Small offices and branch sites need to copy a server's data to tape every night and take the tape off site. Many of their servers have no free drive bay. They need a desktop LTO-3 tape drive: a half-height mechanism in its own mains-powered case. It stands on a desk or shelf, sometimes one unit on another, in dry but dusty office air. Untrained staff load one cartridge a day. If a unit dies, a service bench must still be able to get the tape out undamaged.

We expect to sell 10,000 a year. It is a middle-priced business product: cost matters, but a lost backup costs more.

We assemble and test in house. We buy from moulders, die-casters, extruders, foundries, press and laser shops, machinists, spring makers, platers, painters, board assemblers and component distributors.

| Item | Target or limit |
|---|---|
| Case, over everything | 250 wide, 90 high, 330 mm deep at most |
| Mass | 4 kg at most |
| Cartridge | LTO Ultrium (ECMA-319), 105.4 x 102 x 21.5 mm, reel driven from below |
| Tape | 680 m long, 12.65 mm wide, 8 µm thick; outer data bands 4.29 mm from its middle |
| Mechanism | fits a half-height 5.25 inch bay, SFF-8551 |
| Mains | 100 to 240 V, IEC 60320 C14 inlet |
| Data | SAS, SFF-8088 socket |
| Loading, after the user lets go | 20 s at most |
| Full rewind | 3 min at most |
| Ejected cartridge | at least 10 mm out of the case |
| Any push or pull by the user | 15 N at most |
| Warming of the cooling air | 15 K at most |
| Tape recovery without power | on the bench, with hand tools |
| Safety and emissions | IEC 62368-1, CISPR 32 class B |

## Design

**Where the boxes go**

The bay standard gives me a mechanism 146 mm wide and 41.3 high, and I need 212 of length. I reckon on 33 W at peak, so I take an enclosed 12 V, 44 W supply of 48 x 150 x 38. Above the drive it doesn't fit: 41.3 + 38, plus 4 for the drive's seats, 2 of sheet and 5 of shell, makes 90.3 mm before any feet. Lengthwise behind the drive, 212 + 150 is 362. Crosswise behind it, the case comes to about 316 long, but the supply then blocks the air leaving the drive and the cables have hardly room to bend. Beside the drive, the two take 198 mm with a 4 mm gap. The case becomes 223 wide, 77 high and just under 296 deep, with 60 mm free behind the supply and 75 behind the drive for fan, inlet, SAS socket and wiring.

Mains and emissions call for an earthed metal box. I fold it from 1 mm steel, with a lid on eleven screws, toothed washers at three of them and a spring strip that touches the drive's cover. Box and lid weigh about 1.3 kg; 1.5 mm sheet would add some 0.6 kg and break the 4 kg limit. Two PC-ABS V0 shells cover the box. Their eight screws hide under rubber pads and feet, and each foot has a stud that nests in a dimple of the unit below.

Running, about 26 W goes into the air. At 15 K that asks for 26 / (1.2 x 1005 x 0.015) = 1.4 l/s. A 50 mm fan at the rear draws air in through the front, past supply and drive. I close the box round the drive's front, so that little air passes it by. The brief's air is dusty, so 3 mm of filter foam covers the box's front holes and the bezel's slots. The flap has no slots, since a filter there would lie in the cartridge's way.

**Getting a cartridge down on to its reel drive**

The reel is driven from below, so cartridge and drive must meet vertically. Lifting the motor would mean a moving bearing and flexing leads under the part that must run truest. I fix the motor and lower the cartridge.

The height is nearly spoken for. The coupling's boss, which frees the reel, ends 16.4 mm above the drive's base; the cartridge seats at 13. A drop of 4.6 carries it in at 17.2 or more, 0.8 clear of the boss. The tray's lips then rise to 40.1, under a cover at 40.7. There is hardly room for a bigger drop.

The cartridge travels level for 22 mm before it drops. That takes its front from 12 mm outside the case to 1.3 mm behind the sills that lead it in. With 15 mm it would stand only 5 mm out, too little to grip.

A steel slider does both moves. Four pins on the tray sit in slanted slots in the slider, and the front two ride on ledges of the deck. Where the ledges end, two of the pins meet walls, and 7 mm more of slider travel forces all four down at 33 degrees. The slots go on for 1 mm beyond the nominal seat, so the tray's lips clamp a slightly thin cartridge too.

One small gear motor (200 rpm, 15 mNm) drives this through a worm, a 30-tooth wheel, a 15-tooth pinion and a rack. The rack moves 35 mm, and one turn of the pinion is 28.3 mm, so the worm makes 37 turns: 11 s. A two-start worm would halve that, but its lead angle of nearly 10 degrees would let the loader's spring drive the rack back when power fails. The single start has 4.9 degrees and locks if friction exceeds about 0.08. Allowing for the worm's losses, the rack pushes with about 30 N.

**Taking the tape out and round**

The slider needs 29 mm of the rack's 35. The other 6 compress a spring between rack and slider, while the rack's nose turns a small grabber through the cartridge's door. That saves a second motor and its control. The grabber hooks a moulded leader block over both necks of the tape's pin, and a wire latch closes behind it.

An arm that carried the pin all the way to the take-up reel would need its own motor and a sweep past the head. Instead, the reel winds in a polyester leader and the block follows, in two facing channels 6.8 mm wide. The channels' inner walls hold block and pin off head and rollers. The block ends in a pocket on a flat of the hub, between two horns that complete the circle, so the tape winds on a nearly round drum.

The hub has a radius of 20 mm, 20.4 with the leader. The tape's edge area is 680,000 x 0.008 = 5,440 mm2, which gives a full radius of 46.3. The flanges reach 47 and just fit between the tray's rear stop and the back cover. I plan on 0.7 N of tension: 0.7 x 46.3 = 32 mNm, from motors that give 60. At 5 m/s a rewind takes 136 s. Each of the two aluminium guide rollers runs on two preloaded ball bearings and leaves the tape 0.25 mm of float.

**Following the tracks**

The head must reach 4.29 mm to each side, plus about 0.2 for the tape's wander. I give it 4.6. At 22 mm long, it stays under the whole tape at both ends, if the tape runs centred: 12.65 + 9.2 = 21.85.

A voice coil on leaf springs is quick enough to follow a track, but it can't cover that travel here. Leaves 0.1 thick with 14 mm free would see 3 x 193,000 x 0.1 x 4.6 / 14² = 1,360 MPa. So a stepper and lead screw move a carriage to the band, and the coil and leaves only do the fine work.

**How it is made**

Everything that guides tape or cartridge stands on one deck. A sheet deck would need many separate posts, each with its own error. At 10,000 a year a die-casting in A380 pays; the reel motors' pads are faced first and the pin seats from them in one set-up. It needs draft, also in its windows.

Chassis, lid, covers, tray and slider are punched and formed, each from one thickness. Shells, bezel, flap and buttons are moulded in PC-ABS with even walls. Inside, I choose plastics by duty: filled nylon for wheel, coupling and leader block, filled PBT for rack and guides, acetal for the grabber, filled PPS for the head's carriage and holder, polycarbonate for the take-up reel. Worm, rollers and roller shafts are turned, because their fits matter. The plain headed pins are cold headed, and the flat springs stamped from hard 301 strip. Motors, fan, filters, supply, switches, sockets, bearings, magnets, head and screws are bought.

**Putting it together**

The deck comes first, with the supply motor. Slider and tray go on as one unit, and the headed guide pins are pressed through the slider's slots. Coupling, rack and grabber follow, then the take-up reel, the load drive, the lower guide, the rollers, the head actuator, the leader and the upper guide. Board and covers close the drive, and the bezel snaps on with its filter and flap. The chassis gets its electrical parts separately. The drive slides in from the front on to four raised seats and is screwed from below; lid, front filter, shells, feet and pads finish the case.

**Check against the brief**

- Size: met, 223 x 77 x 296 mm against 250 x 90 x 330. Mass: met, 3.6 kg against 4.
- Cartridge: its shell fits the tray with 0.6 mm of play; a key in the tray stops one that is put in the wrong way round; its locating holes, notch and reel teeth are to be tested with cartridges from several suppliers. Bay: missed. The size and the holes underneath fit, but many bays hold a drive by its sides. The deck needs the standard's tapped holes there, and the top cover openings to match. How the screws and their bosses clear the parts inside has to be worked out: the cam slider runs 3.8 mm inside the left side, and the lower guide stands 2.8 mm inside the right. C14 inlet and mains range: met by the bought inlet and supply. SAS: missed as yet. The SFF-8088 socket is there, but the board can't pass data until its wide buses are laid; then the data path is to be tested.
- Tape: by the sum the full length fits, with only 0.7 mm of flange to spare. Tolerance or trapped air that thickens the turns by 3.5% uses that up, so a full wind is to be tested; if it overfills, the hub must get smaller. Reaching the outer bands is to be tested: the head travels 4.6 mm against 4.5 needed, and tolerances can use up that 0.1. Their chain has to be worked out before release; if it needs more, travel and head must both get longer.
- Loading: to be tested. The cartridge is down and its tape hooked in 11 s at 200 rpm, perhaps 14 under load; winding in the leader adds some seconds.
- Rewind: not shown yet. 5 m/s gives 136 s of the 180 allowed, plus starting and stopping, but the nearly empty take-up reel then turns at 2,340 rpm. The motor's specification names no speed, and must name this one.
- Ejected cartridge: met, 12 mm against 10.
- Hand forces: to be tested. The eject switch takes 3.5 N. The cartridge's catch takes about 5 N going in and 9 coming out, and the cartridge's own door adds to that. The power switch is still to be measured.
- Air: to be tested. Without filters and with slots in the flap, I estimate 2.6 l/s, a rise of about 8 K. The filters and the closed flap may take 1.2 l/s of that before the rise reaches 15 K.
- Recovery: provided for, to be tried. A T8 driver through the bottom cover rewinds the tape, and with the bezel off a 3 mm hex key turns the worm.
- Safety and emissions: to be tested. Cost: not costed.

Some weak spots stay open. Greased, the worm has little margin against running back; I have to try whether it holds the loader's spring, and if it creeps, a thicker worm must bring the lead angle down. Nothing is sealed against dust, and the head has no cleaning brush. The flap needs room to swing, and the 3.5 mm gap behind its top edge is as large as all the bezel's slots together; it lets unfiltered air on to the tape, and how to close it has to be worked out. The filters and the closed flap cost flow, above all through the drive, so the warming must be tested with dust-laden filters. The foam can be vacuumed from the front, but changing it is a bench job. A brush couldn't reach the head, which leader or tape always covers; instead, the controller knows a cleaning cartridge by its memory chip and calls for one with a lamp. The model that follows lacks the side holes for the bay, and I release it for tooling only with them. Threading depends on a block sliding freely through long channels, which needs many trial runs. For the board's wide data buses, layers and line lengths have to be worked out. Changing the mechanism is a bench job; in the office, the whole unit is swapped.

design.py (build123d, millimetres) builds the pieces and their assembly, and ends with product, the parts list, where each made piece names the folder of its shop programs. Its other words: bodies: what moves as one, the first standing still; joins: how the copies of a body hold; joints: a tree, each at 0 in the pose drawn; stops: copies that meet at the end of a range; couples: gears, screws, belts and cables; followers: pushed along until they touch; springs: their two ends; cables: drawn only; order: each copy with the way it comes from, and how far; show: about six seconds of the product at work; slings: cloth or cord fast to two bodies; bends: pressed aside as the other moves; in_place: wound, tied or threaded where it sits; yearly: how many are made in a year; spec: the ratings, loads, sizes and flows of such a product; turn: leaves its place by turning; aside: pushed off its place meanwhile; tools: tool points with their payload. Part 1 of 3:

FILE: design.py
"""External half-height LTO-3 tape drive: case, chassis, loader, tape path and head actuator."""
from functools import cache
from math import acos, asin, atan2, cos, degrees, dist, hypot, pi, radians, sin, sqrt, tan

from build123d import *


# Case
CASE_W, CASE_L, HALF_H, SEAM = 220, 295, 37.5, 39
WALL, CORNER, EDGE, CROWN_R, CASE_DRAFT = 2.5, 6, 4, 3500, 1.5
SEAM_GAP, TONGUE = 0.5, 2.4
WINDOW_X, WINDOW_Z = (-51.3, 100.3), (-21.8, 23.2)
REAR_X, REAR_Z, REAR_LEAN = (-100, 100), (-23.5, 28.5), 3.5
GROOVE_H, GROOVE_DEEP, GROOVE_END = 2.8, 1.9, -56
GROOVES = [1.1 + 5.5 * k for k in range(-4, 5)]
GRILLE = (-106, -93), (-81.5, -63.5)
POWER_X, POWER_Z, POWER_D, POWER_STROKE = -87, 26.4, 15, 3
PAD_T, PAD_REACH, PAD_HALF, PAD_DROP, DIMPLE_X = 2, 23.5, 20, 16, 95
PAD_Y = 43, CASE_L - 43
PAD_PEG_X, PAD_PEG_Y, PAD_PEG_D, CASE_SCREW_X = 101, 11, 4, 97
PLUNGER, PLUNGER_TIP, PLUNGER_BARB = 3.3, 4.8, (6.8, 8.5)  # from the button's face
CASE_SCREWS = [(s * CASE_SCREW_X, y) for y in PAD_Y for s in (-1, 1)]

# Chassis and what it carries
T, BOX_X, BOX_Y, BOX_Z, BOX_LIP, EMBOSS = 1, 105, (16, 290.5), (13.3, 69), 13, 4
FLOOR = BOX_Z[0] + T
FAN_X, FAN_Z, FAN_S, FAN_T, FAN_PITCH = 20, 41.5, 50, 15, 40
FAN_HOLES = [(FAN_X + i * FAN_PITCH / 2, FAN_Z + j * FAN_PITCH / 2) for i in (-1, 1) for j in (-1, 1)]
INLET, INLET_CUT = (-72, 41.5), (27.5, 32)  # IEC 60320 C14
SOCKET, SOCKET_NOSE, SOCKET_PITCH = (68, 32), (21, 13), 30  # SFF-8088
SUPPLY, SUPPLY_SIZE, SUPPLY_PITCH = (-77, 145), (48, 150, 38), 110
SWITCH_PITCH, CLINCH_D, VENT_D, VENT_PITCH = 20, 4.2, 4.4, 6
EARTH, EARTH_STACKS = (-40, 262), (FLOOR, FLOOR + 5.2)  # the inlet's earth has the first nut to itself
SUPPLY_SCREWS = [(SUPPLY[0], SUPPLY[1] + s * SUPPLY_PITCH / 2) for s in (-1, 1)]
SWITCH_SCREWS = [(POWER_X + s * SWITCH_PITCH / 2, POWER_Z) for s in (-1, 1)]
SOCKET_SCREWS = [(SOCKET[0] + s * SOCKET_PITCH / 2, SOCKET[1]) for s in (-1, 1)]
FAN_RINGS, FAN_SLOT, FAN_WEB = ((12.6, 15), (19.2, 21)), 4.8, 1.6  # inner radius and number of the openings behind the blades
CORNER_TAB, TAB_OFFSET, CORNER_SCREWS, WASHER_T = 15.5, T + 0.03, [(s * 94.5, z) for s in (-1, 1) for z in (24, 58)], 0.8
BOND_SCREWS, SEAM_SCREWS = [(x, BOX_Y[1] - 7.5) for x in (-75, -10, 55)], [(s * CASE_SCREW_X, y) for y in (113, 182) for s in (-1, 1)]
FINGER_T, FINGER_W, FINGER_PITCH, FINGERS = 0.2, 8, 11, 12
FILTER_T = 3

# The drive's own frame starts at the lower left corner of its face. 5.25 inch half height, SFF-8551
DRIVE = Pos(-49, 1, FLOOR + EMBOSS)
DRIVE_W, DRIVE_L, DRIVE_H, COVER_T = 146, 212, 41.3, 0.6
BEZEL_X, BEZEL_Z, BEZEL_D, FACE = (-1.5, 147.5), (-0.5, 41.8), 8.5, 2
MOUNTS = [(DRIVE_W / 2 + s * 139.7 / 2, BEZEL_D + 47.4 + y) for s in (-1, 1) for y in (0, 79.2)]
MID, MOUTH_X, MOUTH_Z = 59, (4.3, 114.2), 17
FLAP_W, FLAP_T, FLAP_TOP, FLAP_OPEN, TAB_W, TAB_Z = 108, 1.6, 39.9, 121, 29, 12
HINGE_Y, HINGE_Z, HINGE_D, ARBOR_D, SPRING_ROOM = 2.6, 39.5, 1.6, 2.6, 116.3  # thin journals above the cartridge's top, so that it can push the flap up
FLAP_BAR, HINGE_BACK = 5.1, HINGE_Y + 0.5
VENTS, VENT_X, SLOT_H = [32.3 - 4.5 * k for k in range(6)], (120.5, 143.5), 2.5  # beside the deck's post, so that the filter fits behind them
PANEL_Z, LAMPS, LAMP_D, LAMP_Y = 10.6, [40 + 10 * k for k in range(4)], 4, 10.5
EJECT_X, EJECT_W, EJECT_H, EJECT_STROKE, EJECT_BACK = 88, 16, 5.2, 0.9, FACE + 1.2
CLIPS, CLIP_W, CLIP_Y = (23, 126), 6, 15

# Deck, board and covers
DECK_X, DECK_Y, UNDER, DECK = (0.7, 145.3), (9, 211), 7.5, 10
DIMPLE, BOARD_T, BOARD_X, BOARD_Y = 1.8, 1.6, (8, 138), (8, 211)
BOARD_Z = COVER_T + DIMPLE
BOARD_TOP = BOARD_Z + BOARD_T
BOARD_SCREWS = (13, 26), (76, 24), (132, 24), (72, 110), (34, 203), (96, 203)
COVER_SCREWS = (139, 16), (7, 126), (7, 204), (139, 204)
POST_TOP = DRIVE_H - COVER_T - DIMPLE
RIBS, CABLE_WINDOW, CABLE_GATE, CABLE_HOLE, STOCK = (29, 89), ((107, 128.5), (122, 147.5)), 131, (135, 89), 0.4
SENSORS = {"OUT": (23.5, 90), "SEATED": (23.5, 117), "GRABBED": (123, 42.5)}  # two see the slider's rear edge just before its ends, one the rack's end
CHIP, CHIP_SIZE, SAS_X, SWITCH_Y = (48, 110), (23, 23, 2), 65, 9
PLUGS = {"supply reel": (112.5, 125.5), "load": (122.5, 125.5), "take-up reel": (112.5, 131.5), "home": (122.5, 131.5),
         "detector": (110.5, 137.5), "coil": (116.7, 137.5), "stepper": (123.9, 137.5), "head": (117.5, 144), "reader": (55, 16.5)}
READER, READER_SIZE = (50, 26), (22, 10, 1.4)

# Cartridge (LTO Ultrium, ECMA-319) and loader
CART_W, CART_L, CART_H, CART_Y, SEAT = 105.4, 102, 21.5, 9, 13
TAPE_W, TAPE_Z, LEADER_T = 12.65, SEAT + CART_H / 2, 0.2
DATUMS, LEADER_PIN, DOOR_Y = [(MID + s * 28, 25) for s in (-1, 1)], (108.2, 105.5), 85
LEADER_PIN_D, LEADER_PIN_L, NECK_D, NECK_Z = 3, 19.5, 2, (7.1, 8.7)  # the tape's pin: the hooks take it by its two necks
TRAY_IN, TRAY_Y, TRAY_Z = 53, (36, CART_Y + CART_L), 12.6
DRAW, RUN, DROP, RESERVE, OVERRUN = 22, 7, 4.6, 1, 1.5  # the cams have a reserve and the slider runs on, so that they take up all play and clamp the cartridge on its seats
PIN_D, PIN_Z, PIN_Y, SAG = 3, 17.5, 42, RESERVE * DROP / RUN
TRAY_PINS = (-1, PIN_Y), (1, PIN_Y), (-1, 100), (1, 76)
CAM_IN, CAM_Y, CAM_TOP, STROKE = TRAY_IN + T + 0.2, (37, 118), 27, DRAW + RUN
GUIDE_PINS = [(MID + s * 40.5, y) for s, y in ((-1, 42), (-1, 85), (1, 42), (1, 101))]
CATCH_Y, CATCH_Z, CATCH_T, CATCH_W, CATCH_V, CATCH_LEAD, CATCH_SCREWS = 84, 25, 0.4, 8, 3.2, 25, (57.2, 62.4)
CODE_CORNER, KEY_Y, KEY_X, KEY_Z, FUNNEL_Y = 9, 107, 10.8, (27, 32), (3.6, 7.7)
PROTECT, PROTECT_SIZE, PROTECT_PRESS = (32, 13.5), (5, 5, 6), 1.5
DETECTOR, DETECTOR_Z, DETECTOR_SIZE, DETECTOR_PRESS = (91, TRAY_Y[1] + 1.5), 17.5, (8, 5, 7), 2.3
MODULE, WHEEL_TEETH, PINION_TEETH, WORM_D = 0.6, 30, 15, 7
LEAD, AXLE_Y, AXLE_Z, WHEEL_X = pi * MODULE, 49, 22, 118
WORM_X, WORM_Z, WORM_GAP, WORM_L, WORM_HUB, WORM_NECK = 129.5, AXLE_Z + (MODULE * WHEEL_TEETH + WORM_D) / 2, 3, 14.5, 4, 2.8
WORM_TIP, WORM_BORE, WORM_HEX, MOTOR_Y = 0.55, 3.03, 4, 62
AXLE_SEAT, AXLE_L, AXLE_END = 2.97, 24, 139
RACK_X, RACK_Y, LUG_Y, OVERTRAVEL, SPRING_L = 123, 44, 90.5, 6, 31
RACK_END, RACK_STROKE = LUG_Y + OVERTRAVEL + 2, STROKE + OVERTRAVEL
RACK_HEEL, NOSE_W, NOSE_ROOT, NOSE_PRESS = LUG_Y - 3, 3.5, 9, 0.1  # the nose presses the grabber home before the heel meets the deck
BRACKET_T, BRACKET_X, BRACKET_Z, BRACKET_SCREWS = 1.5, 144.5, 11.5, ((139.5, 69), (139.5, 79))
BRACKET_PEGS = (131, 68.5), (131, 80.5)

# Tape path and head actuator
REELS, REEL_MOTOR_D, SPIGOT_D, ROTOR_TOP = ((MID, 60), (56, 161)), 46, 24, 12
MOTOR_BOLT_R, HUB_BOLT_R, HUB_R, FLANGE_R, FLANGE_T, FLANGE_FALL, REEL_GAP = 17, 7, 20, 47, 1.6, 0.5, 13.3
CLAMP_D, CLAMP_T = 20, 0.8
FLAT_DEEP, SLOT_ANGLE, REEL_TURN = 3.4, 70, 24  # the hub's flat looks forward but for this turn; so it meets the block when the leader is wound in
FLAT_HALF, POCKET, HORN_H, HUB_ROOT = sqrt(HUB_R**2 - (HUB_R - FLAT_DEEP) ** 2), (-6.7, 7.6), 8, 0.3
CLUTCH_R, CLUTCH_TEETH, CLUTCH_H = (18, 21), 60, 1.4
# The first roller stands beside the cartridge's door, so that the tape from a full or an empty reel passes clear of the shell
ROLLERS, ROLLER_R, ROLLER_FLANGE, ROLLER_H, ROLLER_LIP = ((126, 114.5), (126, 190)), 6, 6.8, 13.9, 0.5
BEARING_BORE, BEARING_D, BEARING_W, BEARING_SEAT, ROLLER_BORE, COLLAR_D, SHAFT_TAP = 4, 9, 4, 8.99, 8, 5.4, 6.5
ROLLER_Z, BOSS_Z, SHAFT_FOOT, JOURNAL_D = TAPE_Z - ROLLER_H / 2, 5.5, 4.03, 3.99
ROLLER_SPRING, HEAD_SPRING, RACK_SPRING = (5.3, 0.45, 3.5), (5, 0.3, 14), (4, 0.6, SPRING_L)  # outside, wire, fitted length
JOURNAL_L = ROLLER_H + ROLLER_SPRING[2]
EXIT_R, FENCE_R, CHANNEL_W, RAIL_WALL, RAIL_T = 11.2, 9, 6.8, 1.4, 1.6
GUIDE_BENDS, FUNNEL_WAYS, FUNNEL_X, FUNNEL_FLARE = (ROLLERS[0], (ROLLERS[1][0], 188)), (193, 205), (100, 108), 1
FLOORS, LANE = {1: 12, -1: 10.3}, 10.3  # from the tape's middle: the channels' floors, and the way of the tape's pin, which is 20.6 high in all
GUIDE_SCREWS, GUIDE_PEGS, HOME_SIZE = ((136.5, 97.5), (111, 204.7)), ((142.8, 106.5), (142.8, 196)), (5, 4, 2)
POST_D, POST_L, POST_FOOT, HOOK_L, HOOK_Y, HOOK_Z, EAR = 2, 22, TAPE_Z - FLOORS[-1], 10, (-1.8, 2.1), (7.4, 8.4), (1.2, 3.3)
BACK_X, BACK_CROWN, LATCH_D, LATCH, THREADED = (1.9, 7), 5.8, 0.25, (9.35, -0.75), 12
GRABBER_D, GRABBER_Z, SWING, PEG_R, PEG_D, PEG_ANGLES, PARK_MAGNET = 11, (2.6, 6.9), 84, 4.4, 2, (138, 300), (3, 1)
MAGNET_TOP = POST_FOOT - 0.5
EXIT = degrees(atan2(ROLLERS[0][1] - LEADER_PIN[1], ROLLERS[0][0] - LEADER_PIN[0]) - asin(EXIT_R / dist(ROLLERS[0], LEADER_PIN)))
HEAD_Y, HEAD_X, HEAD_TRAVEL, LEAF_X, LEAF_T, LEAF_GAP = 164.5, 133, 4.6, (108.5, 126.5), 0.1, 12.5
HEAD_W, HEAD_L = 6, 22  # it stays under the whole tape at both ends of its travel
HEAD_SHAFTS, STEPPER, STEPPER_PITCH, STEPPER_TURN = ((122.5, 177), (109.5, 155.5)), (111, 178), 20, 45
COIL_X, SHELF, NUT_L, LEAF_PEGS, SHAFT_BORE = 118, TAPE_Z - 1.25, 6, [HEAD_Y + s * 3 for s in (-1, 1)], 4.03
# Headed pins: diameter and length of shank, shoulder and head. The cartridge sits on the guide pins and the locating pins
GUIDE_PIN, LOCATING_PIN = (3.04, 4.5, 4, 1.25, 7, SEAT - DECK - 1.25), (3.04, 4.5, 5, SEAT - DECK, 3, 2.6)
PIVOT_PIN, SHAFT_PIN, POINT = (3.04, MAGNET_TOP - PARK_MAGNET[1] - DECK, 3.94, DECK - BOSS_Z + 0.2, 6, 0.8), (3.03, 4.5, 4, 28.8, 6.5, 1), (1.5, 35)
SPRING_SEAT = DECK + SHAFT_PIN[3] - HEAD_SPRING[2]
PAN_HEADS = {1.6: (3.2, 1.3), 2: (4, 1.6), 2.5: (5, 2.1), 3: (5.6, 2.4), 5: (7.5, 2)}

CUT, KEEP = Mode.SUBTRACT, Mode.INTERSECT
PLANES = {"x": Plane.YZ, "y": Plane.XZ, "z": Plane.XY}


def around(middle, size):
    return middle - size / 2, middle + size / 2


def polar(centre, r, angle):
    return centre[0] + r * cos(radians(angle)), centre[1] + r * sin(radians(angle))


def bolts(centre, r, turn=0):
    return [polar(centre, r, a + turn) for a in (-90, 30, 150)]


PIVOT = polar(LEADER_PIN, HOOK_L, EXIT)
PEG = polar(PIVOT, PEG_R, PEG_ANGLES[0])
PEG_TOUCH = 2 * degrees(asin(PEG_D / 2 / PEG_R))
GRABBER_STOPS = polar(PIVOT, PEG_R, PEG_ANGLES[0] - PEG_TOUCH), polar(PIVOT, PEG_R, PEG_ANGLES[1] + SWING + PEG_TOUCH)
STEPPER_SCREWS = [polar(STEPPER, s * STEPPER_PITCH / 2, STEPPER_TURN) for s in (-1, 1)]
SEATS = [*GUIDE_PINS, *DATUMS, *ROLLERS, *HEAD_SHAFTS, *GUIDE_SCREWS]  # cast as pads, and faced in one set-up


def feature(sketch, span, axis="z", draft=0, mode=Mode.ADD):
    """Extrudes a sketch along an axis; with draft it narrows from span[0] to span[1]."""
    start, end = (-s if axis == "y" else s for s in span)
    solid = extrude(sketch, abs(end - start), dir=(0, 0, 1), taper=draft, mode=Mode.PRIVATE)
    add(PLANES[axis].offset(start) * (solid if end > start else solid.mirror(Plane.XY)), mode=mode)


def slab(x, y, z, axis="z", r=0, draft=0, mode=Mode.ADD):
    a, b, span = {"x": (y, z, x), "y": (x, z, y), "z": (x, y, z)}[axis]
    with BuildSketch() as outline:
        with Locations((sum(a) / 2, sum(b) / 2)):
            Rectangle(abs(a[1] - a[0]), abs(b[1] - b[0]))
        if r:
            fillet(outline.vertices(), r)
    feature(outline.sketch, span, axis, draft, mode)


def rounds(places, d, span, axis="z", draft=0, mode=Mode.ADD):
    with BuildSketch() as outline:
        with Locations(*places):
            Circle(d / 2)
    feature(outline.sketch, span, axis, draft, mode)


def holes(places, d, span, axis="z", draft=0):
    rounds(places, d, span, axis, draft, CUT)


def prism(points, span, axis="z", draft=0, mode=Mode.ADD):
    with BuildSketch() as outline:
        with BuildLine():
            Polyline(*points, close=True)
        make_face()
    feature(outline.sketch, span, axis, draft, mode)


def slot(start, end, width, mode=Mode.ADD):
    sketch = SlotCenterPoint((Vector(start) + Vector(end)) / 2, end, width, mode=Mode.PRIVATE)
    add(sketch, mode=mode)


def folded(points, span, axis, t=T, r=None):
    """Sheet along a middle line, bent at each corner to the inner radius r."""
    with BuildSketch() as section:
        with BuildLine():
            FilletPolyline(*points, radius=(r or t) + t / 2)
        trace(line_width=t)
    feature(section.sketch, span, axis)


def emboss(places, d, z, h, t, hole):
    """A flat-topped dimple, h above the face z of a sheet (below it, if h is negative), with a hole."""
    way = 1 if h > 0 else -1
    rounds(places, d + 2 * abs(h), (z, z + h), draft=45)
    holes(places, d + 2 * abs(h), (z - way * t, z - way * t + h), draft=45)
    holes(places, hole, (z, z + h))


def vent_field(centre, keep):
    rows = [(VENT_PITCH * (i + j % 2 / 2), VENT_PITCH * sqrt(3) / 2 * j) for i in range(-5, 6) for j in range(-5, 6)]
    return [(centre[0] + x, centre[1] + z) for x, z in rows if keep(x, z)]


# Case


@cache
def hull(inset):
    """Half of the case above the seam, crowned across its width."""
    with BuildPart() as body:
        slab(around(0, CASE_W - 2 * inset), (inset, CASE_L - inset), (0, HALF_H + 5), r=CORNER - inset, draft=CASE_DRAFT)
        with BuildSketch() as crown:
            with BuildLine():
                arc = CenterArc((0, HALF_H - CROWN_R), CROWN_R - inset, 88, 4)
                Polyline(arc @ 1, (-CASE_W, -1), (CASE_W, -1), arc @ 0)
            make_face()
        feature(crown.sketch, (-9, CASE_L + 9), "y", mode=KEEP)
        fillet(body.faces().sort_by(Axis.Z)[-1].edges(), EDGE - inset)
    return body.part


@cache
def shell_room():
    with BuildPart() as room:
        add(hull(WALL))
        slab((-CASE_W, GROOVE_END + 2), (-9, 5), (HALF_H, -1), draft=CASE_DRAFT, mode=CUT)  # backing of the grille
    return room.part


def shell_window(x, z, y, up, lean=0.7, mode=CUT):
    with BuildSketch() as outline:
        with Locations((sum(x) / 2, up * (abs(z[up > 0]) - 5) / 2)):
            Trapezoid(x[1] - x[0] + 0.6, abs(z[up > 0]) + 5, 90 - lean, rotation=90 - 90 * up)
        fillet(outline.vertices(), 1.5)
    feature(outline.sketch, y, "y", mode=mode)


def grille(up):
    left = -CASE_W / 2
    with BuildPart() as cutter:
        rows = [z for z in GROOVES if z * up > 0]
        for z in rows:
            slab((left - 3, GROOVE_END + 1), (-1, 8), around(z, GROOVE_H + 0.1), "y", draft=1)
        prism([(left - 0.5, 9), (left + 2.2, 3.6), (left + 4.5, GROOVE_DEEP), (GRILLE[1][1], GROOVE_DEEP), (GROOVE_END + 2, -0.5), (0, 9)], (-40, 40), mode=CUT)
        for z in rows:
            for x in GRILLE * (abs(z) > GROOVE_H):
                slab(x, (1, 6), around(z, GROOVE_H - 0.1), "y", draft=1)
        holes([(POWER_X, POWER_Z - SEAM)], POWER_D + 4.8, (7, -2), "y", 1)
    return cutter.part

def make_shell(up):
    seat = abs(BOX_Z[1] + T - SEAM if up > 0 else BOX_Z[0] - SEAM)
    with BuildPart() as shell:
        add(hull(0))
        add(shell_room(), mode=CUT)
        rounds(CASE_SCREWS, 10.5, (HALF_H - 2.5, seat), draft=1)  # screw bosses
        holes(CASE_SCREWS, 6.6, (HALF_H, seat + 2.3), draft=1)
        holes(CASE_SCREWS, 3.4, (seat, HALF_H))
        holes([(s * PAD_PEG_X, y + k * PAD_PEG_Y) for s in (-1, 1) for k in (-1, 1) for y in PAD_Y], PAD_PEG_D, (HALF_H - 5, HALF_H))
        if up > 0:
            slab(around(0, CASE_W + 2), (-1, CASE_L + 1), (0, SEAM_GAP), mode=CUT)
            slab(around(0, CASE_W - 2.4), (1.2, CASE_L - 1.2), (0, TONGUE + 0.1), r=CORNER - 1.2, draft=CASE_DRAFT, mode=CUT)
        else:
            mirror(about=Plane.XY, mode=Mode.REPLACE)
            slab(around(0, CASE_W - 2.8), (1.4, CASE_L - 1.4), (0, TONGUE), r=CORNER - 1.4, draft=CASE_DRAFT)
            slab(around(0, CASE_W - 2 * WALL), (WALL, CASE_L - WALL), (0, TONGUE), r=CORNER - WALL, mode=CUT)
            holes([(POWER_X, POWER_Z - SEAM)], POWER_D + 0.9, (-1, 6), "y", 1)
        shell_window(WINDOW_X, WINDOW_Z, (-1, 3.5), up)
        shell_window(REAR_X, REAR_Z, (CASE_L - 4, CASE_L + 1), up, REAR_LEAN)
        slab((WINDOW_X[0] - 1.5, WINDOW_X[1] + 1.5), (-0.2, 1.6), (WINDOW_Z[0] - 1.6, WINDOW_Z[1] + 1.6), "y", r=3, draft=45, mode=CUT)
        add(grille(up), mode=CUT)
        if up < 0:
            slab((50.5, 54.5), (1.3, 3), (WINDOW_Z[0] - 0.5, DRIVE.position.Z + BEZEL_Z[0] - SEAM - 0.1))  # rest under the bezel
    return shell.part


def make_upper_shell():
    return make_shell(1)


def make_lower_shell():
    return make_shell(-1)

def make_corner(foot):
    with BuildPart() as pad:
        with BuildSketch() as plan:
            with Locations((CASE_W / 2 + 1, 0)):
                Ellipse(PAD_REACH, PAD_HALF)
        feature(plan.sketch, (5, HALF_H + 5))
        with BuildSketch() as side:
            with Locations((0, HALF_H - 3)):
                Ellipse(PAD_HALF + 2, PAD_DROP)
        feature(side.sketch, (0, CASE_W), "x", mode=KEEP)
        add(Pos(0, -CASE_L / 2) * hull(-PAD_T), mode=KEEP)
        skin = pad.faces().filter_by(GeomType.EXTRUSION, reverse=True)
        fillet(skin.edges().filter_by(GeomType.LINE, reverse=True), 1.3)
        add(Pos(0, -CASE_L / 2) * hull(0), mode=CUT)
        pegs, barb = [(PAD_PEG_X, k * PAD_PEG_Y) for k in (-1, 1)], HALF_H - 4.1
        rounds(pegs, PAD_PEG_D, (HALF_H - 1, barb))
        rounds(pegs, PAD_PEG_D + 0.8, (barb, barb - 2), draft=20)
        if foot:
            with BuildSketch() as stud, Locations((DIMPLE_X, 0)):
                Ellipse(2.8, 6.2)
            feature(stud.sketch, (HALF_H - 0.2, SEAM))
        else:
            with BuildSketch(Plane.XY.offset(HALF_H - 0.2)) as floor, Locations((DIMPLE_X, 0)):
                Ellipse(3, 6.4)
            with BuildSketch(Plane.XY.offset(SEAM)) as mouth, Locations((DIMPLE_X, 0)):
                Ellipse(5.6, 9)
            loft([floor.sketch, mouth.sketch], mode=CUT)
    return pad.part


def make_corner_pad():
    return make_corner(False)


def make_foot():  # its stud nests in the dimple of the unit below
    return make_corner(True)


def make_power_button():
    with BuildPart() as button:
        rounds([(0, 0)], POWER_D, (6, 0), draft=1)
        fillet(button.edges().group_by(Axis.Z)[0], 0.8)
        holes([(0, 0)], POWER_D - 3, (6, 1.8), draft=1)
        rounds([(0, 0)], 6.8, (1.8, 10), draft=0.5)
        slab(around(0, PLUNGER + 0.2), around(0, PLUNGER + 0.2), (10, PLUNGER_TIP), draft=0.5, mode=CUT)
        slab(around(0, 1.2), (-3.5, 3.5), (10, 1.8), draft=0.5, mode=CUT)  # two legs, whose windows snap over the plunger's barbs
        slab((-4, 4), around(0, 2.2), (PLUNGER_BARB[0] - 0.2, PLUNGER_BARB[1] + 0.1), mode=CUT)
        with BuildSketch() as sign:  # the standby sign, sunk in the face
            Circle(3.2)
            Circle(2.4, mode=CUT)
            with Locations((0, -2.2)):
                Rectangle(2.8, 4, mode=CUT)
                Rectangle(0.8, 3.6)
        feature(sign.sketch, (0, 0.3), mode=CUT)
    return button.part


# Chassis


def fan_grille():
    with BuildSketch() as grille:
        for r, count in FAN_RINGS:
            with BuildSketch(mode=Mode.PRIVATE) as opening:
                corners = [(x, x * tan(pi / count) - FAN_WEB / 2) for x in (r, r + FAN_SLOT)]
                Polygon(*[(x, -y) for x, y in corners], *corners[::-1], align=None)
                fillet(opening.vertices(), 0.6)
            with Locations((FAN_X, FAN_Z)), PolarLocations(0, count, 90 + 180 / count):
                add(opening.sketch)
    return grille.sketch


def make_chassis():
    """The side walls' tabs are screwed to the rear wall, whose flange takes the lid; the front closes round the drive."""
    side, low, high = BOX_X - T / 2, BOX_Z[0] + T / 2, BOX_Z[1] - T / 2
    front, rear, inner = BOX_Y[0] + T / 2, BOX_Y[1] - T / 2, BOX_X - 3 * T
    front_wall, rear_wall, between = around(front, T), around(rear, T), (BOX_Z[0] + 4, BOX_Z[1] - 4)
    drive = [(DRIVE * Pos(x, y)).position for x, y in MOUNTS]
    bay, sill = around(DRIVE.position.X + DRIVE_W / 2, DRIVE_W + 0.8), DRIVE.position.Z - 0.2
    with BuildPart() as box:
        lip, end = BOX_X - BOX_LIP, BOX_Y[1] - BOX_LIP
        folded([(-lip, high), (-side, high), (-side, low), (side, low), (side, high), (lip, high)], (BOX_Y[0] + 3, end - 1), "y")
        folded([(end - 5, low), (rear, low), (rear, high), (end + 0.5, high)], (-inner, inner), "x")
        for s in -1, 1:
            folded([(s * side, end - 5), (s * side, rear + TAB_OFFSET), (s * (BOX_X - CORNER_TAB), rear + TAB_OFFSET)], between, "z")
        folded([(front + 9, low), (front, low), (front, sill)], (-inner, inner), "x")
        slab((-inner, bay[0]), front_wall, (sill, BOX_Z[1]), "y")
        slab((T + 0.2 - BOX_X, -inner), front_wall, between, "y")
        slab(around(-side, T), (front_wall[1], front + 9), between, "x")
        folded([(side, front + 5), (side, front), (bay[1], front)], (sill + 0.4, DRIVE.position.Z + DRIVE_H + 0.6), "z")
        emboss([(p.X, p.Y) for p in drive], 6.6, FLOOR, EMBOSS, T, 3.4)
        holes(CASE_SCREWS, CLINCH_D, BOX_Z)
        holes(BOND_SCREWS + SEAM_SCREWS, CLINCH_D, around(high, T))
        holes(SUPPLY_SCREWS, 3.4, (BOX_Z[0], FLOOR))
        holes([EARTH], 4, (BOX_Z[0], FLOOR))
        holes(SWITCH_SCREWS, 3.4, front_wall, "y")
        holes([(POWER_X, POWER_Z)], 8, front_wall, "y")
        holes(vent_field((-76.5, 42), lambda x, z: abs(x) < 21 and abs(z) < 23 and (z > -7 or x > 6)), VENT_D, front_wall, "y")
        feature(fan_grille(), rear_wall, "y", mode=CUT)
        holes(FAN_HOLES, 5.2, rear_wall, "y")
        holes(SOCKET_SCREWS, 3.4, rear_wall, "y")
        holes(CORNER_SCREWS, CLINCH_D, rear_wall, "y")
        holes(CORNER_SCREWS, 3.6, around(rear + TAB_OFFSET, T), "y")
        slab(around(INLET[0], INLET_CUT[0]), rear_wall, around(INLET[1], INLET_CUT[1]), "y", r=1, mode=CUT)
        slab(around(SOCKET[0], SOCKET_NOSE[0] + 0.4), rear_wall, around(SOCKET[1], SOCKET_NOSE[1] + 0.4), "y", r=0.5, mode=CUT)
    return box.part


def make_lid():
    top, front = BOX_Z[1] + T / 2, BOX_Y[0] + T / 2
    with BuildPart() as lid:
        slab((-BOX_X, BOX_X), (BOX_Y[0] + 3, BOX_Y[1]), around(top, T), r=2)
        slab((-BOX_X, WINDOW_X[0]), (BOX_Y[0], BOX_Y[0] + 9), around(top, T), r=2)
        folded([(front + 9, top), (front, top), (front, DRIVE.position.Z + DRIVE_H + 1)], (DRIVE.position.X, BOX_X - 3), "x")
        holes(CASE_SCREWS + BOND_SCREWS + SEAM_SCREWS, 3.4, around(top, T))
    return lid.part


def make_contact_strip():
    """Its origin lies on the drive's top cover, at the back of the lid's flange."""
    length = FINGERS * FINGER_PITCH - (FINGER_PITCH - FINGER_W)
    with BuildPart() as strip:
        folded([(FINGER_T / 2, 8), (FINGER_T / 2, 2.5), (12, -0.2), (14, 0.8)], (0, length), "x", FINGER_T, 1)
        for k in range(FINGERS - 1):
            slab((k * FINGER_PITCH + FINGER_W, (k + 1) * FINGER_PITCH), (-1, 15), (-1, 4.2), mode=CUT)
    return strip.part


# Front of the drive


def make_bezel():
    lower, upper = COVER_T + 0.1, DRIVE_H - COVER_T - 0.1
    with BuildPart() as bezel:
        slab(BEZEL_X, (BEZEL_D, 0), BEZEL_Z, "y", r=1, draft=0.5)
        slab((0.2, DRIVE_W - 0.2), (BEZEL_D, FACE), (lower + 1.2, upper - 1.2), "y", r=1.5, draft=0.5, mode=CUT)
        fillet(bezel.edges().filter_by_position(Axis.Y, FACE - 0.01, FACE + 0.01), FACE / 2)
        prism([(-1, BEZEL_Z[1] - 3), (1.6, BEZEL_Z[1] + 0.4), (-1, BEZEL_Z[1] + 0.4)], (-2, DRIVE_W + 2), "x", mode=CUT)
        slab(MOUTH_X, (-1, FLAP_BAR), (MOUTH_Z - 0.1, 45), "y", draft=0.5, mode=CUT)
        slab((MOUTH_X[1] - 1, SPRING_ROOM), (-1, FLAP_BAR), (HINGE_Z - 2.7, 45), "y", draft=0.5, mode=CUT)  # room for the flap's spring
        for x, side in zip(MOUTH_X, (-1, 1)):  # the mouth narrows behind the flap
            prism([(x, 0), (MID + side * (FLAP_W / 2 + 0.2), FACE), (x + side, FACE), (x + side, 0)], (MOUTH_Z - 1, 29))
        for x in (0, MOUTH_X[0] - 0.1), (SPRING_ROOM + 0.1, SPRING_ROOM + 3):  # cheeks with open bearings for the flap
            slab(x, (FACE, HINGE_BACK), (HINGE_Z - 3.5, upper - 1), "y")
        for x in (0.9, MID - FLAP_W / 2 + 1.3), (MID + FLAP_W / 2 - 1.3, SPRING_ROOM + 3.3):
            slab(x, (BEZEL_D, HINGE_Y - HINGE_D / 2 - 0.15), around(HINGE_Z, HINGE_D + 0.45), "y", draft=0.5, mode=CUT)
        for z in VENTS:
            slab(VENT_X, (0, FACE), around(z, SLOT_H), "y", draft=1, mode=CUT)
        holes([(x, PANEL_Z) for x in LAMPS], LAMP_D, (0, FACE), "y")
        holes([(x, PANEL_Z) for x in LAMPS], LAMP_D + 0.8, (0, 0.5), "y", 45)
        slab(around(EJECT_X, EJECT_W + 0.6), (0, FACE), around(PANEL_Z, EJECT_H + 0.6), "y", r=1.1, mode=CUT)
        slab(around(19.5, 1.6), (0, 0.6), (6, 9), "y", r=0.7, mode=CUT)  # marks beside the flap's tab and the button
        slab(around(98.3, 1), (0, 0.3), (6.5, 13), "y", r=0.4, mode=CUT)
        for x in CLIPS:
            for z, way in (lower, -1), (upper, 1):
                prism([(BEZEL_D, z), (CLIP_Y, z), (CLIP_Y, z + 0.6 * way), (CLIP_Y + 0.6, z + 0.6 * way), (CLIP_Y + 1.8, z),
                       (CLIP_Y + 1.8, z - 0.9 * way), (BEZEL_D, z - 1.2 * way)], around(x, CLIP_W), "x")
    return bezel.part


def make_flap():
    left, right = around(MID, FLAP_W)
    with BuildPart() as flap:
        slab((left, right), (0, FLAP_T), (MOUTH_Z + 0.3, FLAP_TOP), "y")
        with BuildSketch() as lip:
            Polygon((left, 18.6), (left, TAB_Z), (left + TAB_W, TAB_Z), (left + TAB_W, 16), (right, 16), (right, 18.6), align=None)
            fillet(lip.vertices().filter_by_position(Axis.Y, 0, 17), 1.2)
        feature(lip.sketch, (0, -FLAP_T), "y")
        chamfer(flap.faces().sort_by(Axis.Y)[0].edges(), 0.6)
        for x in (left, left + 1), (right - 1, right):  # hinge lugs, ramped so that a cartridge slides under them
            prism([(FLAP_T, HINGE_Z - 10), (HINGE_Y + 1.3, HINGE_Z - 3), (HINGE_Y + 1.3, FLAP_TOP), (FLAP_T, FLAP_TOP)], x, "x")
        for x in (MOUTH_X[0] + 0.3, left + 1), (right - 1, SPRING_ROOM - 0.3):  # the journals' shoulders; the right one carries the spring
            rounds([(HINGE_Y, HINGE_Z)], ARBOR_D, x, "x")
        rounds([(HINGE_Y, HINGE_Z)], HINGE_D, (1.3, left), "x")
        rounds([(HINGE_Y, HINGE_Z)], HINGE_D, (right, 119), "x")
        rounds([(HINGE_Y, HINGE_Z - 4.5)], 2.2, (right, right + 0.95), "x")  # the spring bears here
    return flap.part


def torsion_spring(wire, r, turns, legs):
    """Close coils about z from the x axis, with a straight leg at each end."""
    with BuildPart() as spring:
        with BuildLine() as path:
            coils = Helix(wire + 0.05, (wire + 0.05) * turns, r)
            first = Line(coils @ 0 - (coils % 0) * legs[0], coils @ 0)
            Line(coils @ 1, coils @ 1 + (coils % 1) * legs[1])
        with BuildSketch(Plane(first @ 0, z_dir=first % 0)):
            Circle(wire / 2)
        sweep(path=path.line, is_frenet=True)
    return spring.part


FLAP_SPRING = 0.25, 1.6, 6 + 245 / 360, (4.5, 4)
GRABBER_SPRING = 0.4, 2.9, 3 + 313 / 360, (5, 5)


def make_flap_spring():
    return torsion_spring(*FLAP_SPRING)


def make_eject_button():
    with BuildPart() as button:
        slab(around(0, EJECT_W), (FACE, -0.8), around(0, EJECT_H), "y", r=0.8)
        chamfer(button.faces().sort_by(Axis.Y)[0].edges(), 0.3)
        slab(around(0, EJECT_W + 3), (FACE, EJECT_BACK), around(0, EJECT_H + 2.6), "y", r=1)
        slab(around(0, EJECT_W - 3), (EJECT_BACK, 0.8), around(0, EJECT_H - 2.6), "y", mode=CUT)
        rounds([(0, 0)], 3, (0.8, SWITCH_Y - 3), "y", 1)
    return button.part


def make_lens():
    """A light pipe: the mitre turns the light of the lamp under its leg forward."""
    reach = LAMP_Y + LAMP_D / 2
    with BuildPart() as lens:
        rounds([(0, 0)], LAMP_D - 0.15, (-0.2, FACE), "y")
        fillet(lens.edges().group_by(Axis.Y)[0], 0.8)
        rounds([(0, 0)], LAMP_D + 1.6, (FACE, FACE + 1.2), "y")
        rounds([(0, 0)], LAMP_D - 0.4, (FACE, reach), "y")
        rounds([(0, LAMP_Y)], LAMP_D - 1, (0, BOARD_TOP + 1.4 - PANEL_Z))
        prism([(LAMP_Y - 3, 3), (LAMP_Y + 3, -3), (LAMP_Y + 3, 3)], (-3, 3), "x", mode=CUT)
    return lens.part

# Deck and covers


@cache
def deck_casting():
    ledge, notch = PIN_Z + DROP - PIN_D / 2, PIN_Y - PIN_D / 2
    walls = (DECK_X[0], MID - CAM_IN - T - 0.6), (MID + CAM_IN + T + 0.2, WHEEL_X - 0.3)
    with BuildPart() as deck:
        slab(DECK_X, DECK_Y, (UNDER, DECK), r=2)
        for x in (DECK_X[0], DECK_X[0] + 3), (DECK_X[1] - 3, DECK_X[1]):
            slab(x, (DECK_Y[0] + 2, DECK_Y[1] - 2), (UNDER, COVER_T), draft=2)
        for x, y in (RIBS[0], (30, 196)), (RIBS[1], (30, CABLE_GATE - 6)), (RIBS[1], (CABLE_GATE + 6, 196)):
            slab(around(x, 2.2), y, (UNDER, BOARD_TOP + 0.8), draft=3)
        fillet(deck.edges().filter_by(Axis.Y).filter_by_position(Axis.Z, UNDER - 0.1, UNDER + 0.1).filter_by_position(Axis.X, 3, DRIVE_W - 3), 0.7)
        for x, y in MOUNTS:
            slab((DECK_X[0], 6.6) if x < MID else (DRIVE_W - 6.6, DECK_X[1]), around(y, 8), (UNDER, COVER_T), draft=2)
        rounds(BOARD_SCREWS, 6, (UNDER, BOARD_TOP), draft=3)
        rounds([*GUIDE_PINS, *DATUMS, PIVOT, *HEAD_SHAFTS, *GUIDE_SCREWS], 7, (UNDER, BOSS_Z), draft=3)
        rounds(ROLLERS, 8, (UNDER, BOSS_Z), draft=3)
        for x, (_, y) in zip(walls, (TRAY_PINS[2], TRAY_PINS[1])):  # the tray's pins ride on a ledge, meet a stop and drop off its end
            slab(x, (DECK_Y[0] + 2, notch + 0.1), (DECK, ledge), draft=1)
            slab(x, (y + PIN_D / 2 + 0.1, y + 10.3), (DECK, AXLE_Z + 4), draft=1)
        for side, outer in (-1, DECK_X[0]), (1, SPRING_ROOM + 1):  # cheeks and sills that lead the cartridge into the tray
            inner, sill = MID + side * (TRAY_IN - 0.2), SEAT + DROP - 0.1
            prism([(outer, FUNNEL_Y[0]), (inner + 2 * side, FUNNEL_Y[0]), (inner, FUNNEL_Y[1] - 0.8), (inner, FUNNEL_Y[1]), (outer, FUNNEL_Y[1])][::-side], (UNDER, sill + 4), draft=1)
            with BuildPart():
                slab((inner + 2 * side, inner - 2.5 * side), FUNNEL_Y, (UNDER, sill), draft=1)
                prism([(FUNNEL_Y[0], sill - 1.1), (FUNNEL_Y[1] - 1, sill), (FUNNEL_Y[0], sill)], (0, DRIVE_W), "x", mode=CUT)
        for x in around(EJECT_X, EJECT_W - 1):  # the eject button's stops
            slab(around(x, 3.6), (EJECT_BACK + EJECT_STROKE, DECK_Y[0] + 1), (UNDER, DECK))
            slab(around(x, 3.6), (EJECT_BACK + EJECT_STROKE, FUNNEL_Y[1]), (DECK, PANEL_Z + 2), draft=1)
        for x in (DECK_X[0], DECK_X[0] + 2.9), (SPRING_ROOM, SPRING_ROOM + 3):  # posts that shut the flap's bearings
            slab(x, (HINGE_BACK, DECK_Y[0] + 4), (UNDER, DECK))
            slab(x, (HINGE_BACK, DECK_Y[0] + 2.5), (DECK, HINGE_Z + 0.5), draft=1)
        slab((WORM_X + 3.2, AXLE_END + 0.3), around(AXLE_Y, 7), (DECK, AXLE_Z + 4), draft=1.5)  # the axle is pressed flush with it
        slab((WHEEL_X - 1.5, RACK_X - 3.7), (DECK_Y[0] + 2, AXLE_Y + 4), (DECK, BRACKET_Z), draft=3)  # the rack's channel and stops
        slab((RACK_X + 6.5, RACK_X + 9.5), (DECK_Y[0] + 2, 83), (DECK, BRACKET_Z), draft=3)
        slab((RACK_X - 5, RACK_X + 3), (RACK_Y - RACK_STROKE - 2.5, DECK_Y[0] + 2), (UNDER, DECK))
        slab((RACK_X - 5, RACK_X + 3), (RACK_Y - RACK_STROKE - 2.5, RACK_Y - RACK_STROKE), (DECK, DECK + 2.5), draft=1)
        slab((RACK_X + 4, RACK_X + 7.5), (RACK_HEEL + NOSE_PRESS, RACK_HEEL + 3), (DECK, BRACKET_Z), draft=1)  # the motor stalls on this one
        rounds(BRACKET_SCREWS, 6, (DECK, BRACKET_Z), draft=3)
        rounds(BRACKET_PEGS, 2.1, (BRACKET_Z, BRACKET_Z + BRACKET_T), draft=2)
        rounds(GUIDE_PEGS, 2.1, (DECK, DECK + 2), draft=2)
        for post, height in zip(GRABBER_STOPS, (1.4, 2.3)):
            rounds([post], PEG_D + 0.05, (DECK, DECK + height), draft=2)
        rounds(COVER_SCREWS, 6.2, (DECK, POST_TOP), draft=1)
        rounds(SEATS, 8, (DECK, DECK + STOCK), draft=10)
        rounds(REELS, REEL_MOTOR_D, (UNDER, UNDER - STOCK), draft=10)
        for x, y in ((PROTECT[0] - 3.5, LAMPS[-1] + 4), (0, 20)), (around(EJECT_X, 10), (0, 16)), (around(SAS_X, 50), (199, DRIVE_L + 5)), CABLE_WINDOW:
            slab(x, y, (UNDER, DECK), r=2, draft=-3, mode=CUT)
        slab((LEAF_X[1] + 1, HEAD_X + 1), around(HEAD_Y, HEAD_W + 2), (UNDER, DECK), r=1, draft=-3, mode=CUT)  # the head dips into it
        holes([*SENSORS.values(), CABLE_HOLE], 6, (UNDER, DECK), draft=-2)
        holes(REELS, SPIGOT_D - 1, (UNDER - STOCK, DECK), draft=-2)
    return deck.part


def make_deck():
    with BuildPart() as deck:
        add(deck_casting())
        holes(SEATS, 8.2, (DECK, DECK + STOCK))
        holes(REELS, REEL_MOTOR_D + 1, (UNDER - STOCK, UNDER))
        holes(REELS, SPIGOT_D, (UNDER, DECK))
        holes([p for c in REELS for p in bolts(c, MOTOR_BOLT_R)], 2.4, (UNDER, DECK))
        holes([*GUIDE_PINS, *HEAD_SHAFTS, *GUIDE_SCREWS, *DATUMS], 3, (BOSS_Z, DECK))
        holes([PIVOT, *ROLLERS], BEARING_BORE, (BOSS_Z, DECK))
        holes([*BOARD_SCREWS, *BRACKET_SCREWS, *STEPPER_SCREWS], 2, (BOARD_TOP, BRACKET_Z))
        holes(COVER_SCREWS, 2, (POST_TOP, POST_TOP - 6))
        holes(MOUNTS, 3, (COVER_T, COVER_T + 6.3))
        holes([(AXLE_Y, AXLE_Z)], AXLE_SEAT, (MID, DRIVE_W), "x")
    return deck.part


def clip_windows(z):
    for x in CLIPS:
        slab(around(x, CLIP_W + 0.6), (CLIP_Y - 0.1, CLIP_Y + 3.5), z, r=0.3, mode=CUT)


def make_bottom_cover():
    with BuildPart() as cover:
        slab((0, DRIVE_W), (BEZEL_D, DRIVE_L), (0, COVER_T), r=2)
        emboss(BOARD_SCREWS, 5, COVER_T, DIMPLE, COVER_T, 2.4)
        holes(MOUNTS, 3.4, (0, COVER_T))
        holes(REELS[:1], 5, (0, COVER_T))  # for a driver that rewinds the tape by hand
        clip_windows((0, COVER_T))
    return cover.part


def make_top_cover():
    top, side, rear = DRIVE_H - COVER_T / 2, COVER_T / 2, DRIVE_L - COVER_T / 2
    with BuildPart() as cover:
        folded([(side, 1), (side, top), (DRIVE_W - side, top), (DRIVE_W - side, 1)], (BEZEL_D, DRIVE_L - 2), "y", COVER_T)
        folded([(rear - 9, top), (rear, top), (rear, DECK + 2.5)], (2, DRIVE_W - 2), "x", COVER_T)
        emboss(COVER_SCREWS, 5, DRIVE_H - COVER_T, -DIMPLE, COVER_T, 2.4)
        clip_windows(around(top, COVER_T))
        holes([(104 + 6 * i, 18 + 6 * j) for i in range(6) for j in range(4)], VENT_D, around(rear, COVER_T), "y")
    return cover.part


def make_main_board():
    # It takes 12 V only. The host link, the servo link and the head's servo readers are laid, but not the wide data buses of its three large chips
    with BuildPart() as board:
        slab(BOARD_X, BOARD_Y, (0, BOARD_T), r=2)
        holes(REELS, REEL_MOTOR_D + 2, (0, BOARD_T))
        holes(BOARD_SCREWS, 2.2, (0, BOARD_T))
    return board.part


# Loader


def make_tray():
    low, high, wall = TRAY_Z - T / 2, SEAT + CART_H + T / 2, TRAY_IN + T / 2
    tab = DETECTOR[1] + T / 2
    with BuildPart() as tray:
        slab(around(MID, 2 * TRAY_IN - 4), (TRAY_Y[0], TRAY_Y[1] - 2), around(low, T))
        for side, end in (-1, KEY_Y - 3), (1, DOOR_Y - 1):
            folded([(MID, low), (MID + side * wall, low), (MID + side * wall, high), (MID + side * (wall - 8), high)], (TRAY_Y[0], end), "y")
        folded([(TRAY_Y[1] - 6, low), (TRAY_Y[1] + T / 2, low), (TRAY_Y[1] + T / 2, SEAT + 6)], around(MID, 30), "x")  # rear stop
        folded([(TRAY_Y[1] - 6, low), (tab, low), (tab, DETECTOR_Z + 5)], around(DETECTOR[0], 14), "x")
        slab(around(DETECTOR[0], DETECTOR_SIZE[0] + 0.2), around(tab, T), around(DETECTOR_Z, DETECTOR_SIZE[1] + 0.2), mode=CUT)
        folded([(MID + wall, DOOR_Y - 4), (MID + wall, DOOR_Y + 1.5), (MID + wall - 2.6, DOOR_Y + 1.5)], around(TAPE_Z, 8), "z")  # door finger
        folded([(MID - wall, KEY_Y - 6), (MID - wall, KEY_Y + T / 2), (KEY_X, KEY_Y + T / 2)], KEY_Z, "z")  # key: only the coded corner passes it
        slab(around(MID, 48), (0, 86), around(low, T), r=12, mode=CUT)
        holes(GUIDE_PINS, 8.5, around(low, T))
        for side, y in TRAY_PINS:
            holes([(y, PIN_Z)], PIN_D, around(MID + side * wall, T), "x")
        slab(around(MID - wall, T), (CATCH_Y - 9, CATCH_Y + 4), around(CATCH_Z, CATCH_W + 1.5), "x", r=1, mode=CUT)
        holes([(y, CATCH_Z) for y in CATCH_SCREWS], 2, around(MID - wall, T), "x")
    return tray.part


def make_catch():
    x, ramp = MID - TRAY_IN - T - CATCH_T / 2, CATCH_V / tan(radians(CATCH_LEAD))
    with BuildPart() as catch:
        folded([(x, CATCH_SCREWS[0] - 2.5), (x, CATCH_Y - ramp), (x + CATCH_V, CATCH_Y), (x + CATCH_V - 2.5, CATCH_Y + 2.5)],
               around(CATCH_Z, CATCH_W), "z", CATCH_T, 4 * CATCH_T)
        holes([(y, CATCH_Z) for y in CATCH_SCREWS], 2.2, around(x, CATCH_T), "x")
    return catch.part


def make_cam_slider():
    low, wall = DECK + T / 2, CAM_IN + T / 2
    with BuildPart() as slider:
        slab(around(MID, 2 * CAM_IN - 4), CAM_Y, around(low, T))
        slab(around(GUIDE_PINS[3][0], 11), (CAM_Y[1] - 5, GUIDE_PINS[3][1] + STROKE + 5), around(low, T), r=3)
        for side, end in (-1, 111), (1, LUG_Y - 4.5):
            folded([(MID, low), (MID + side * wall, low), (MID + side * wall, CAM_TOP)], (CAM_Y[0], end), "y")
        prism([(MID + 40, LUG_Y + 2), (RACK_X + 2, LUG_Y + 2), (RACK_X + 2, LUG_Y + 7), (MID + 40, LUG_Y + 11.5)], around(low, T))
        folded([(LUG_Y + 4, low), (LUG_Y - T / 2, low), (LUG_Y - T / 2, DECK + 4.2)], around(RACK_X, 4), "x")  # the rack's spring bears here
        slab(around(MID, 66), (0, 103), around(low, T), r=6, mode=CUT)
        slab(around(MID - wall, T), (CATCH_SCREWS[0] - 2.7 - OVERRUN, TRAY_PINS[2][1] - RUN + PIN_D / 2), (19, 40), "x", r=1, mode=CUT)  # room for the catch
        with BuildSketch() as guides:
            for x, y in GUIDE_PINS:  # the pins beside the rack guide it; the others only hold it down
                play = 0.3 if x > MID else 1.2
                slot((x, y - OVERRUN + play / 2), (x, y + STROKE), GUIDE_PIN[2] + play)
        feature(guides.sketch, around(low, T), mode=CUT)
        for side, y in TRAY_PINS:  # each cam has a way in for the tray's pin, which the guide pins then put out of reach
            way = (y + RUN, PIN_Z + DROP), (y - RESERVE, PIN_Z - SAG), (y - RUN, PIN_Z - SAG), (y - RUN, CAM_TOP)
            with BuildSketch() as cam:
                for start, end in zip(way, way[1:]):
                    slot(start, end, PIN_D + 0.3)
            feature(cam.sketch, around(MID + side * wall, T), "x", mode=CUT)
    return slider.part


def headed_pin(shank, length, shoulder, height, head, thick):
    with BuildPart() as pin:
        rounds([(0, 0)], shank, (-length, 0))
        rounds([(0, 0)], shoulder, (0, height))
        rounds([(0, 0)], head, (height, height + thick))
        chamfer(pin.edges().group_by(Axis.Z)[0] + pin.edges().group_by(Axis.Z)[-1], 0.3)
    return pin.part


def make_guide_pin():
    return headed_pin(*GUIDE_PIN)


def make_locating_pin():
    shank, length, collar, height, nose, reach = LOCATING_PIN
    with BuildPart() as pin:
        rounds([(0, 0)], shank, (-length, 0))
        chamfer(pin.edges().group_by(Axis.Z)[0], 0.3)
        rounds([(0, 0)], collar, (0, height))
        rounds([(0, 0)], nose, (height, height + reach - POINT[0]))
        rounds([(0, 0)], nose, (height + reach - POINT[0], height + reach), draft=POINT[1])
    return pin.part


def make_pivot_pin():
    return headed_pin(*PIVOT_PIN)


def make_head_shaft():
    return headed_pin(*SHAFT_PIN)


def gear(teeth, backlash=0.1):
    """Involute teeth of 20 degrees; one points along y."""
    pitch = MODULE * teeth / 2
    base, root, tip = pitch * cos(radians(20)), pitch - 1.25 * MODULE, pitch + MODULE
    involute = lambda r: tan(acos(min(base / r, 1))) - acos(min(base / r, 1))
    half = lambda r: degrees((LEAD / 2 - backlash) / 2 / pitch + involute(pitch) - involute(r))
    with BuildSketch() as tooth:
        with BuildLine():
            flanks = [ThreePointArc(*[polar((0, 0), r, 90 + s * half(r)) for r in (max(base, root), pitch, tip)]) for s in (-1, 1)]
            Line(flanks[0] @ 1, flanks[1] @ 1)
            Polyline(flanks[0] @ 0, (0, 0), flanks[1] @ 0)
        make_face()
    with BuildSketch() as wheel:
        Circle(root)
        with PolarLocations(0, teeth):
            add(tooth.sketch)
    return wheel.sketch


def make_worm_wheel():
    near, far = around(WORM_X - WHEEL_X, 3)
    with BuildPart() as wheel:
        rounds([(0, 0)], 6.4, (1.5, 0), draft=2)
        feature(gear(PINION_TEETH, 0.05), (9, 1.5), draft=0.6)
        rounds([(0, 0)], 10.8, (near, 9), draft=5)
        feature(gear(WHEEL_TEETH), (near, far))
        holes([(0, 0)], 14, (far, far - 1.5), draft=2)
        rounds([(0, 0)], 6, (far - 1.5, far + 1.5), draft=2)
        for end in 0, far + 1.5:
            holes([(0, 0)], 3.2, (far / 2, end), draft=-0.6)
    return wheel.part


def make_worm():
    outer, root, start = WORM_D / 2 + MODULE, WORM_D / 2 - 1.25 * MODULE, WORM_HUB + WORM_NECK
    mesh = MOTOR_Y - WORM_GAP - AXLE_Y - 0.75 * LEAD
    wide = WORM_TIP / 2 + (outer + 0.1 - root) * tan(radians(20))
    with BuildPart() as groove:
        with BuildSketch(Plane.XZ):
            Polygon((root, -WORM_TIP / 2), (outer + 0.1, -wide), (outer + 0.1, wide), (root, WORM_TIP / 2), align=None)
        sweep(path=Edge.make_helix(LEAD, LEAD, root), is_frenet=True)
    with BuildPart() as worm:
        rounds([(0, 0)], 2 * outer, (start, WORM_L))
        for k in range(-2, 4):
            add(Pos(0, 0, mesh + k * LEAD) * groove.part, mode=CUT)
        rounds([(0, 0)], 2 * root - 0.2, (WORM_HUB, start))
        rounds([(0, 0)], 2 * outer, (0, WORM_HUB))
        holes([(0, 0)], WORM_BORE, (0, WORM_L))
        holes([(0, WORM_HUB / 2)], 2, (0, outer), "y")
        with BuildSketch() as socket:  # with the bezel off, a 3 mm hex key unloads the drive by hand
            RegularPolygon(WORM_BORE / 2, 6, major_radius=False)
        feature(socket.sketch, (WORM_L - WORM_HEX, WORM_L), mode=CUT)
    return worm.part
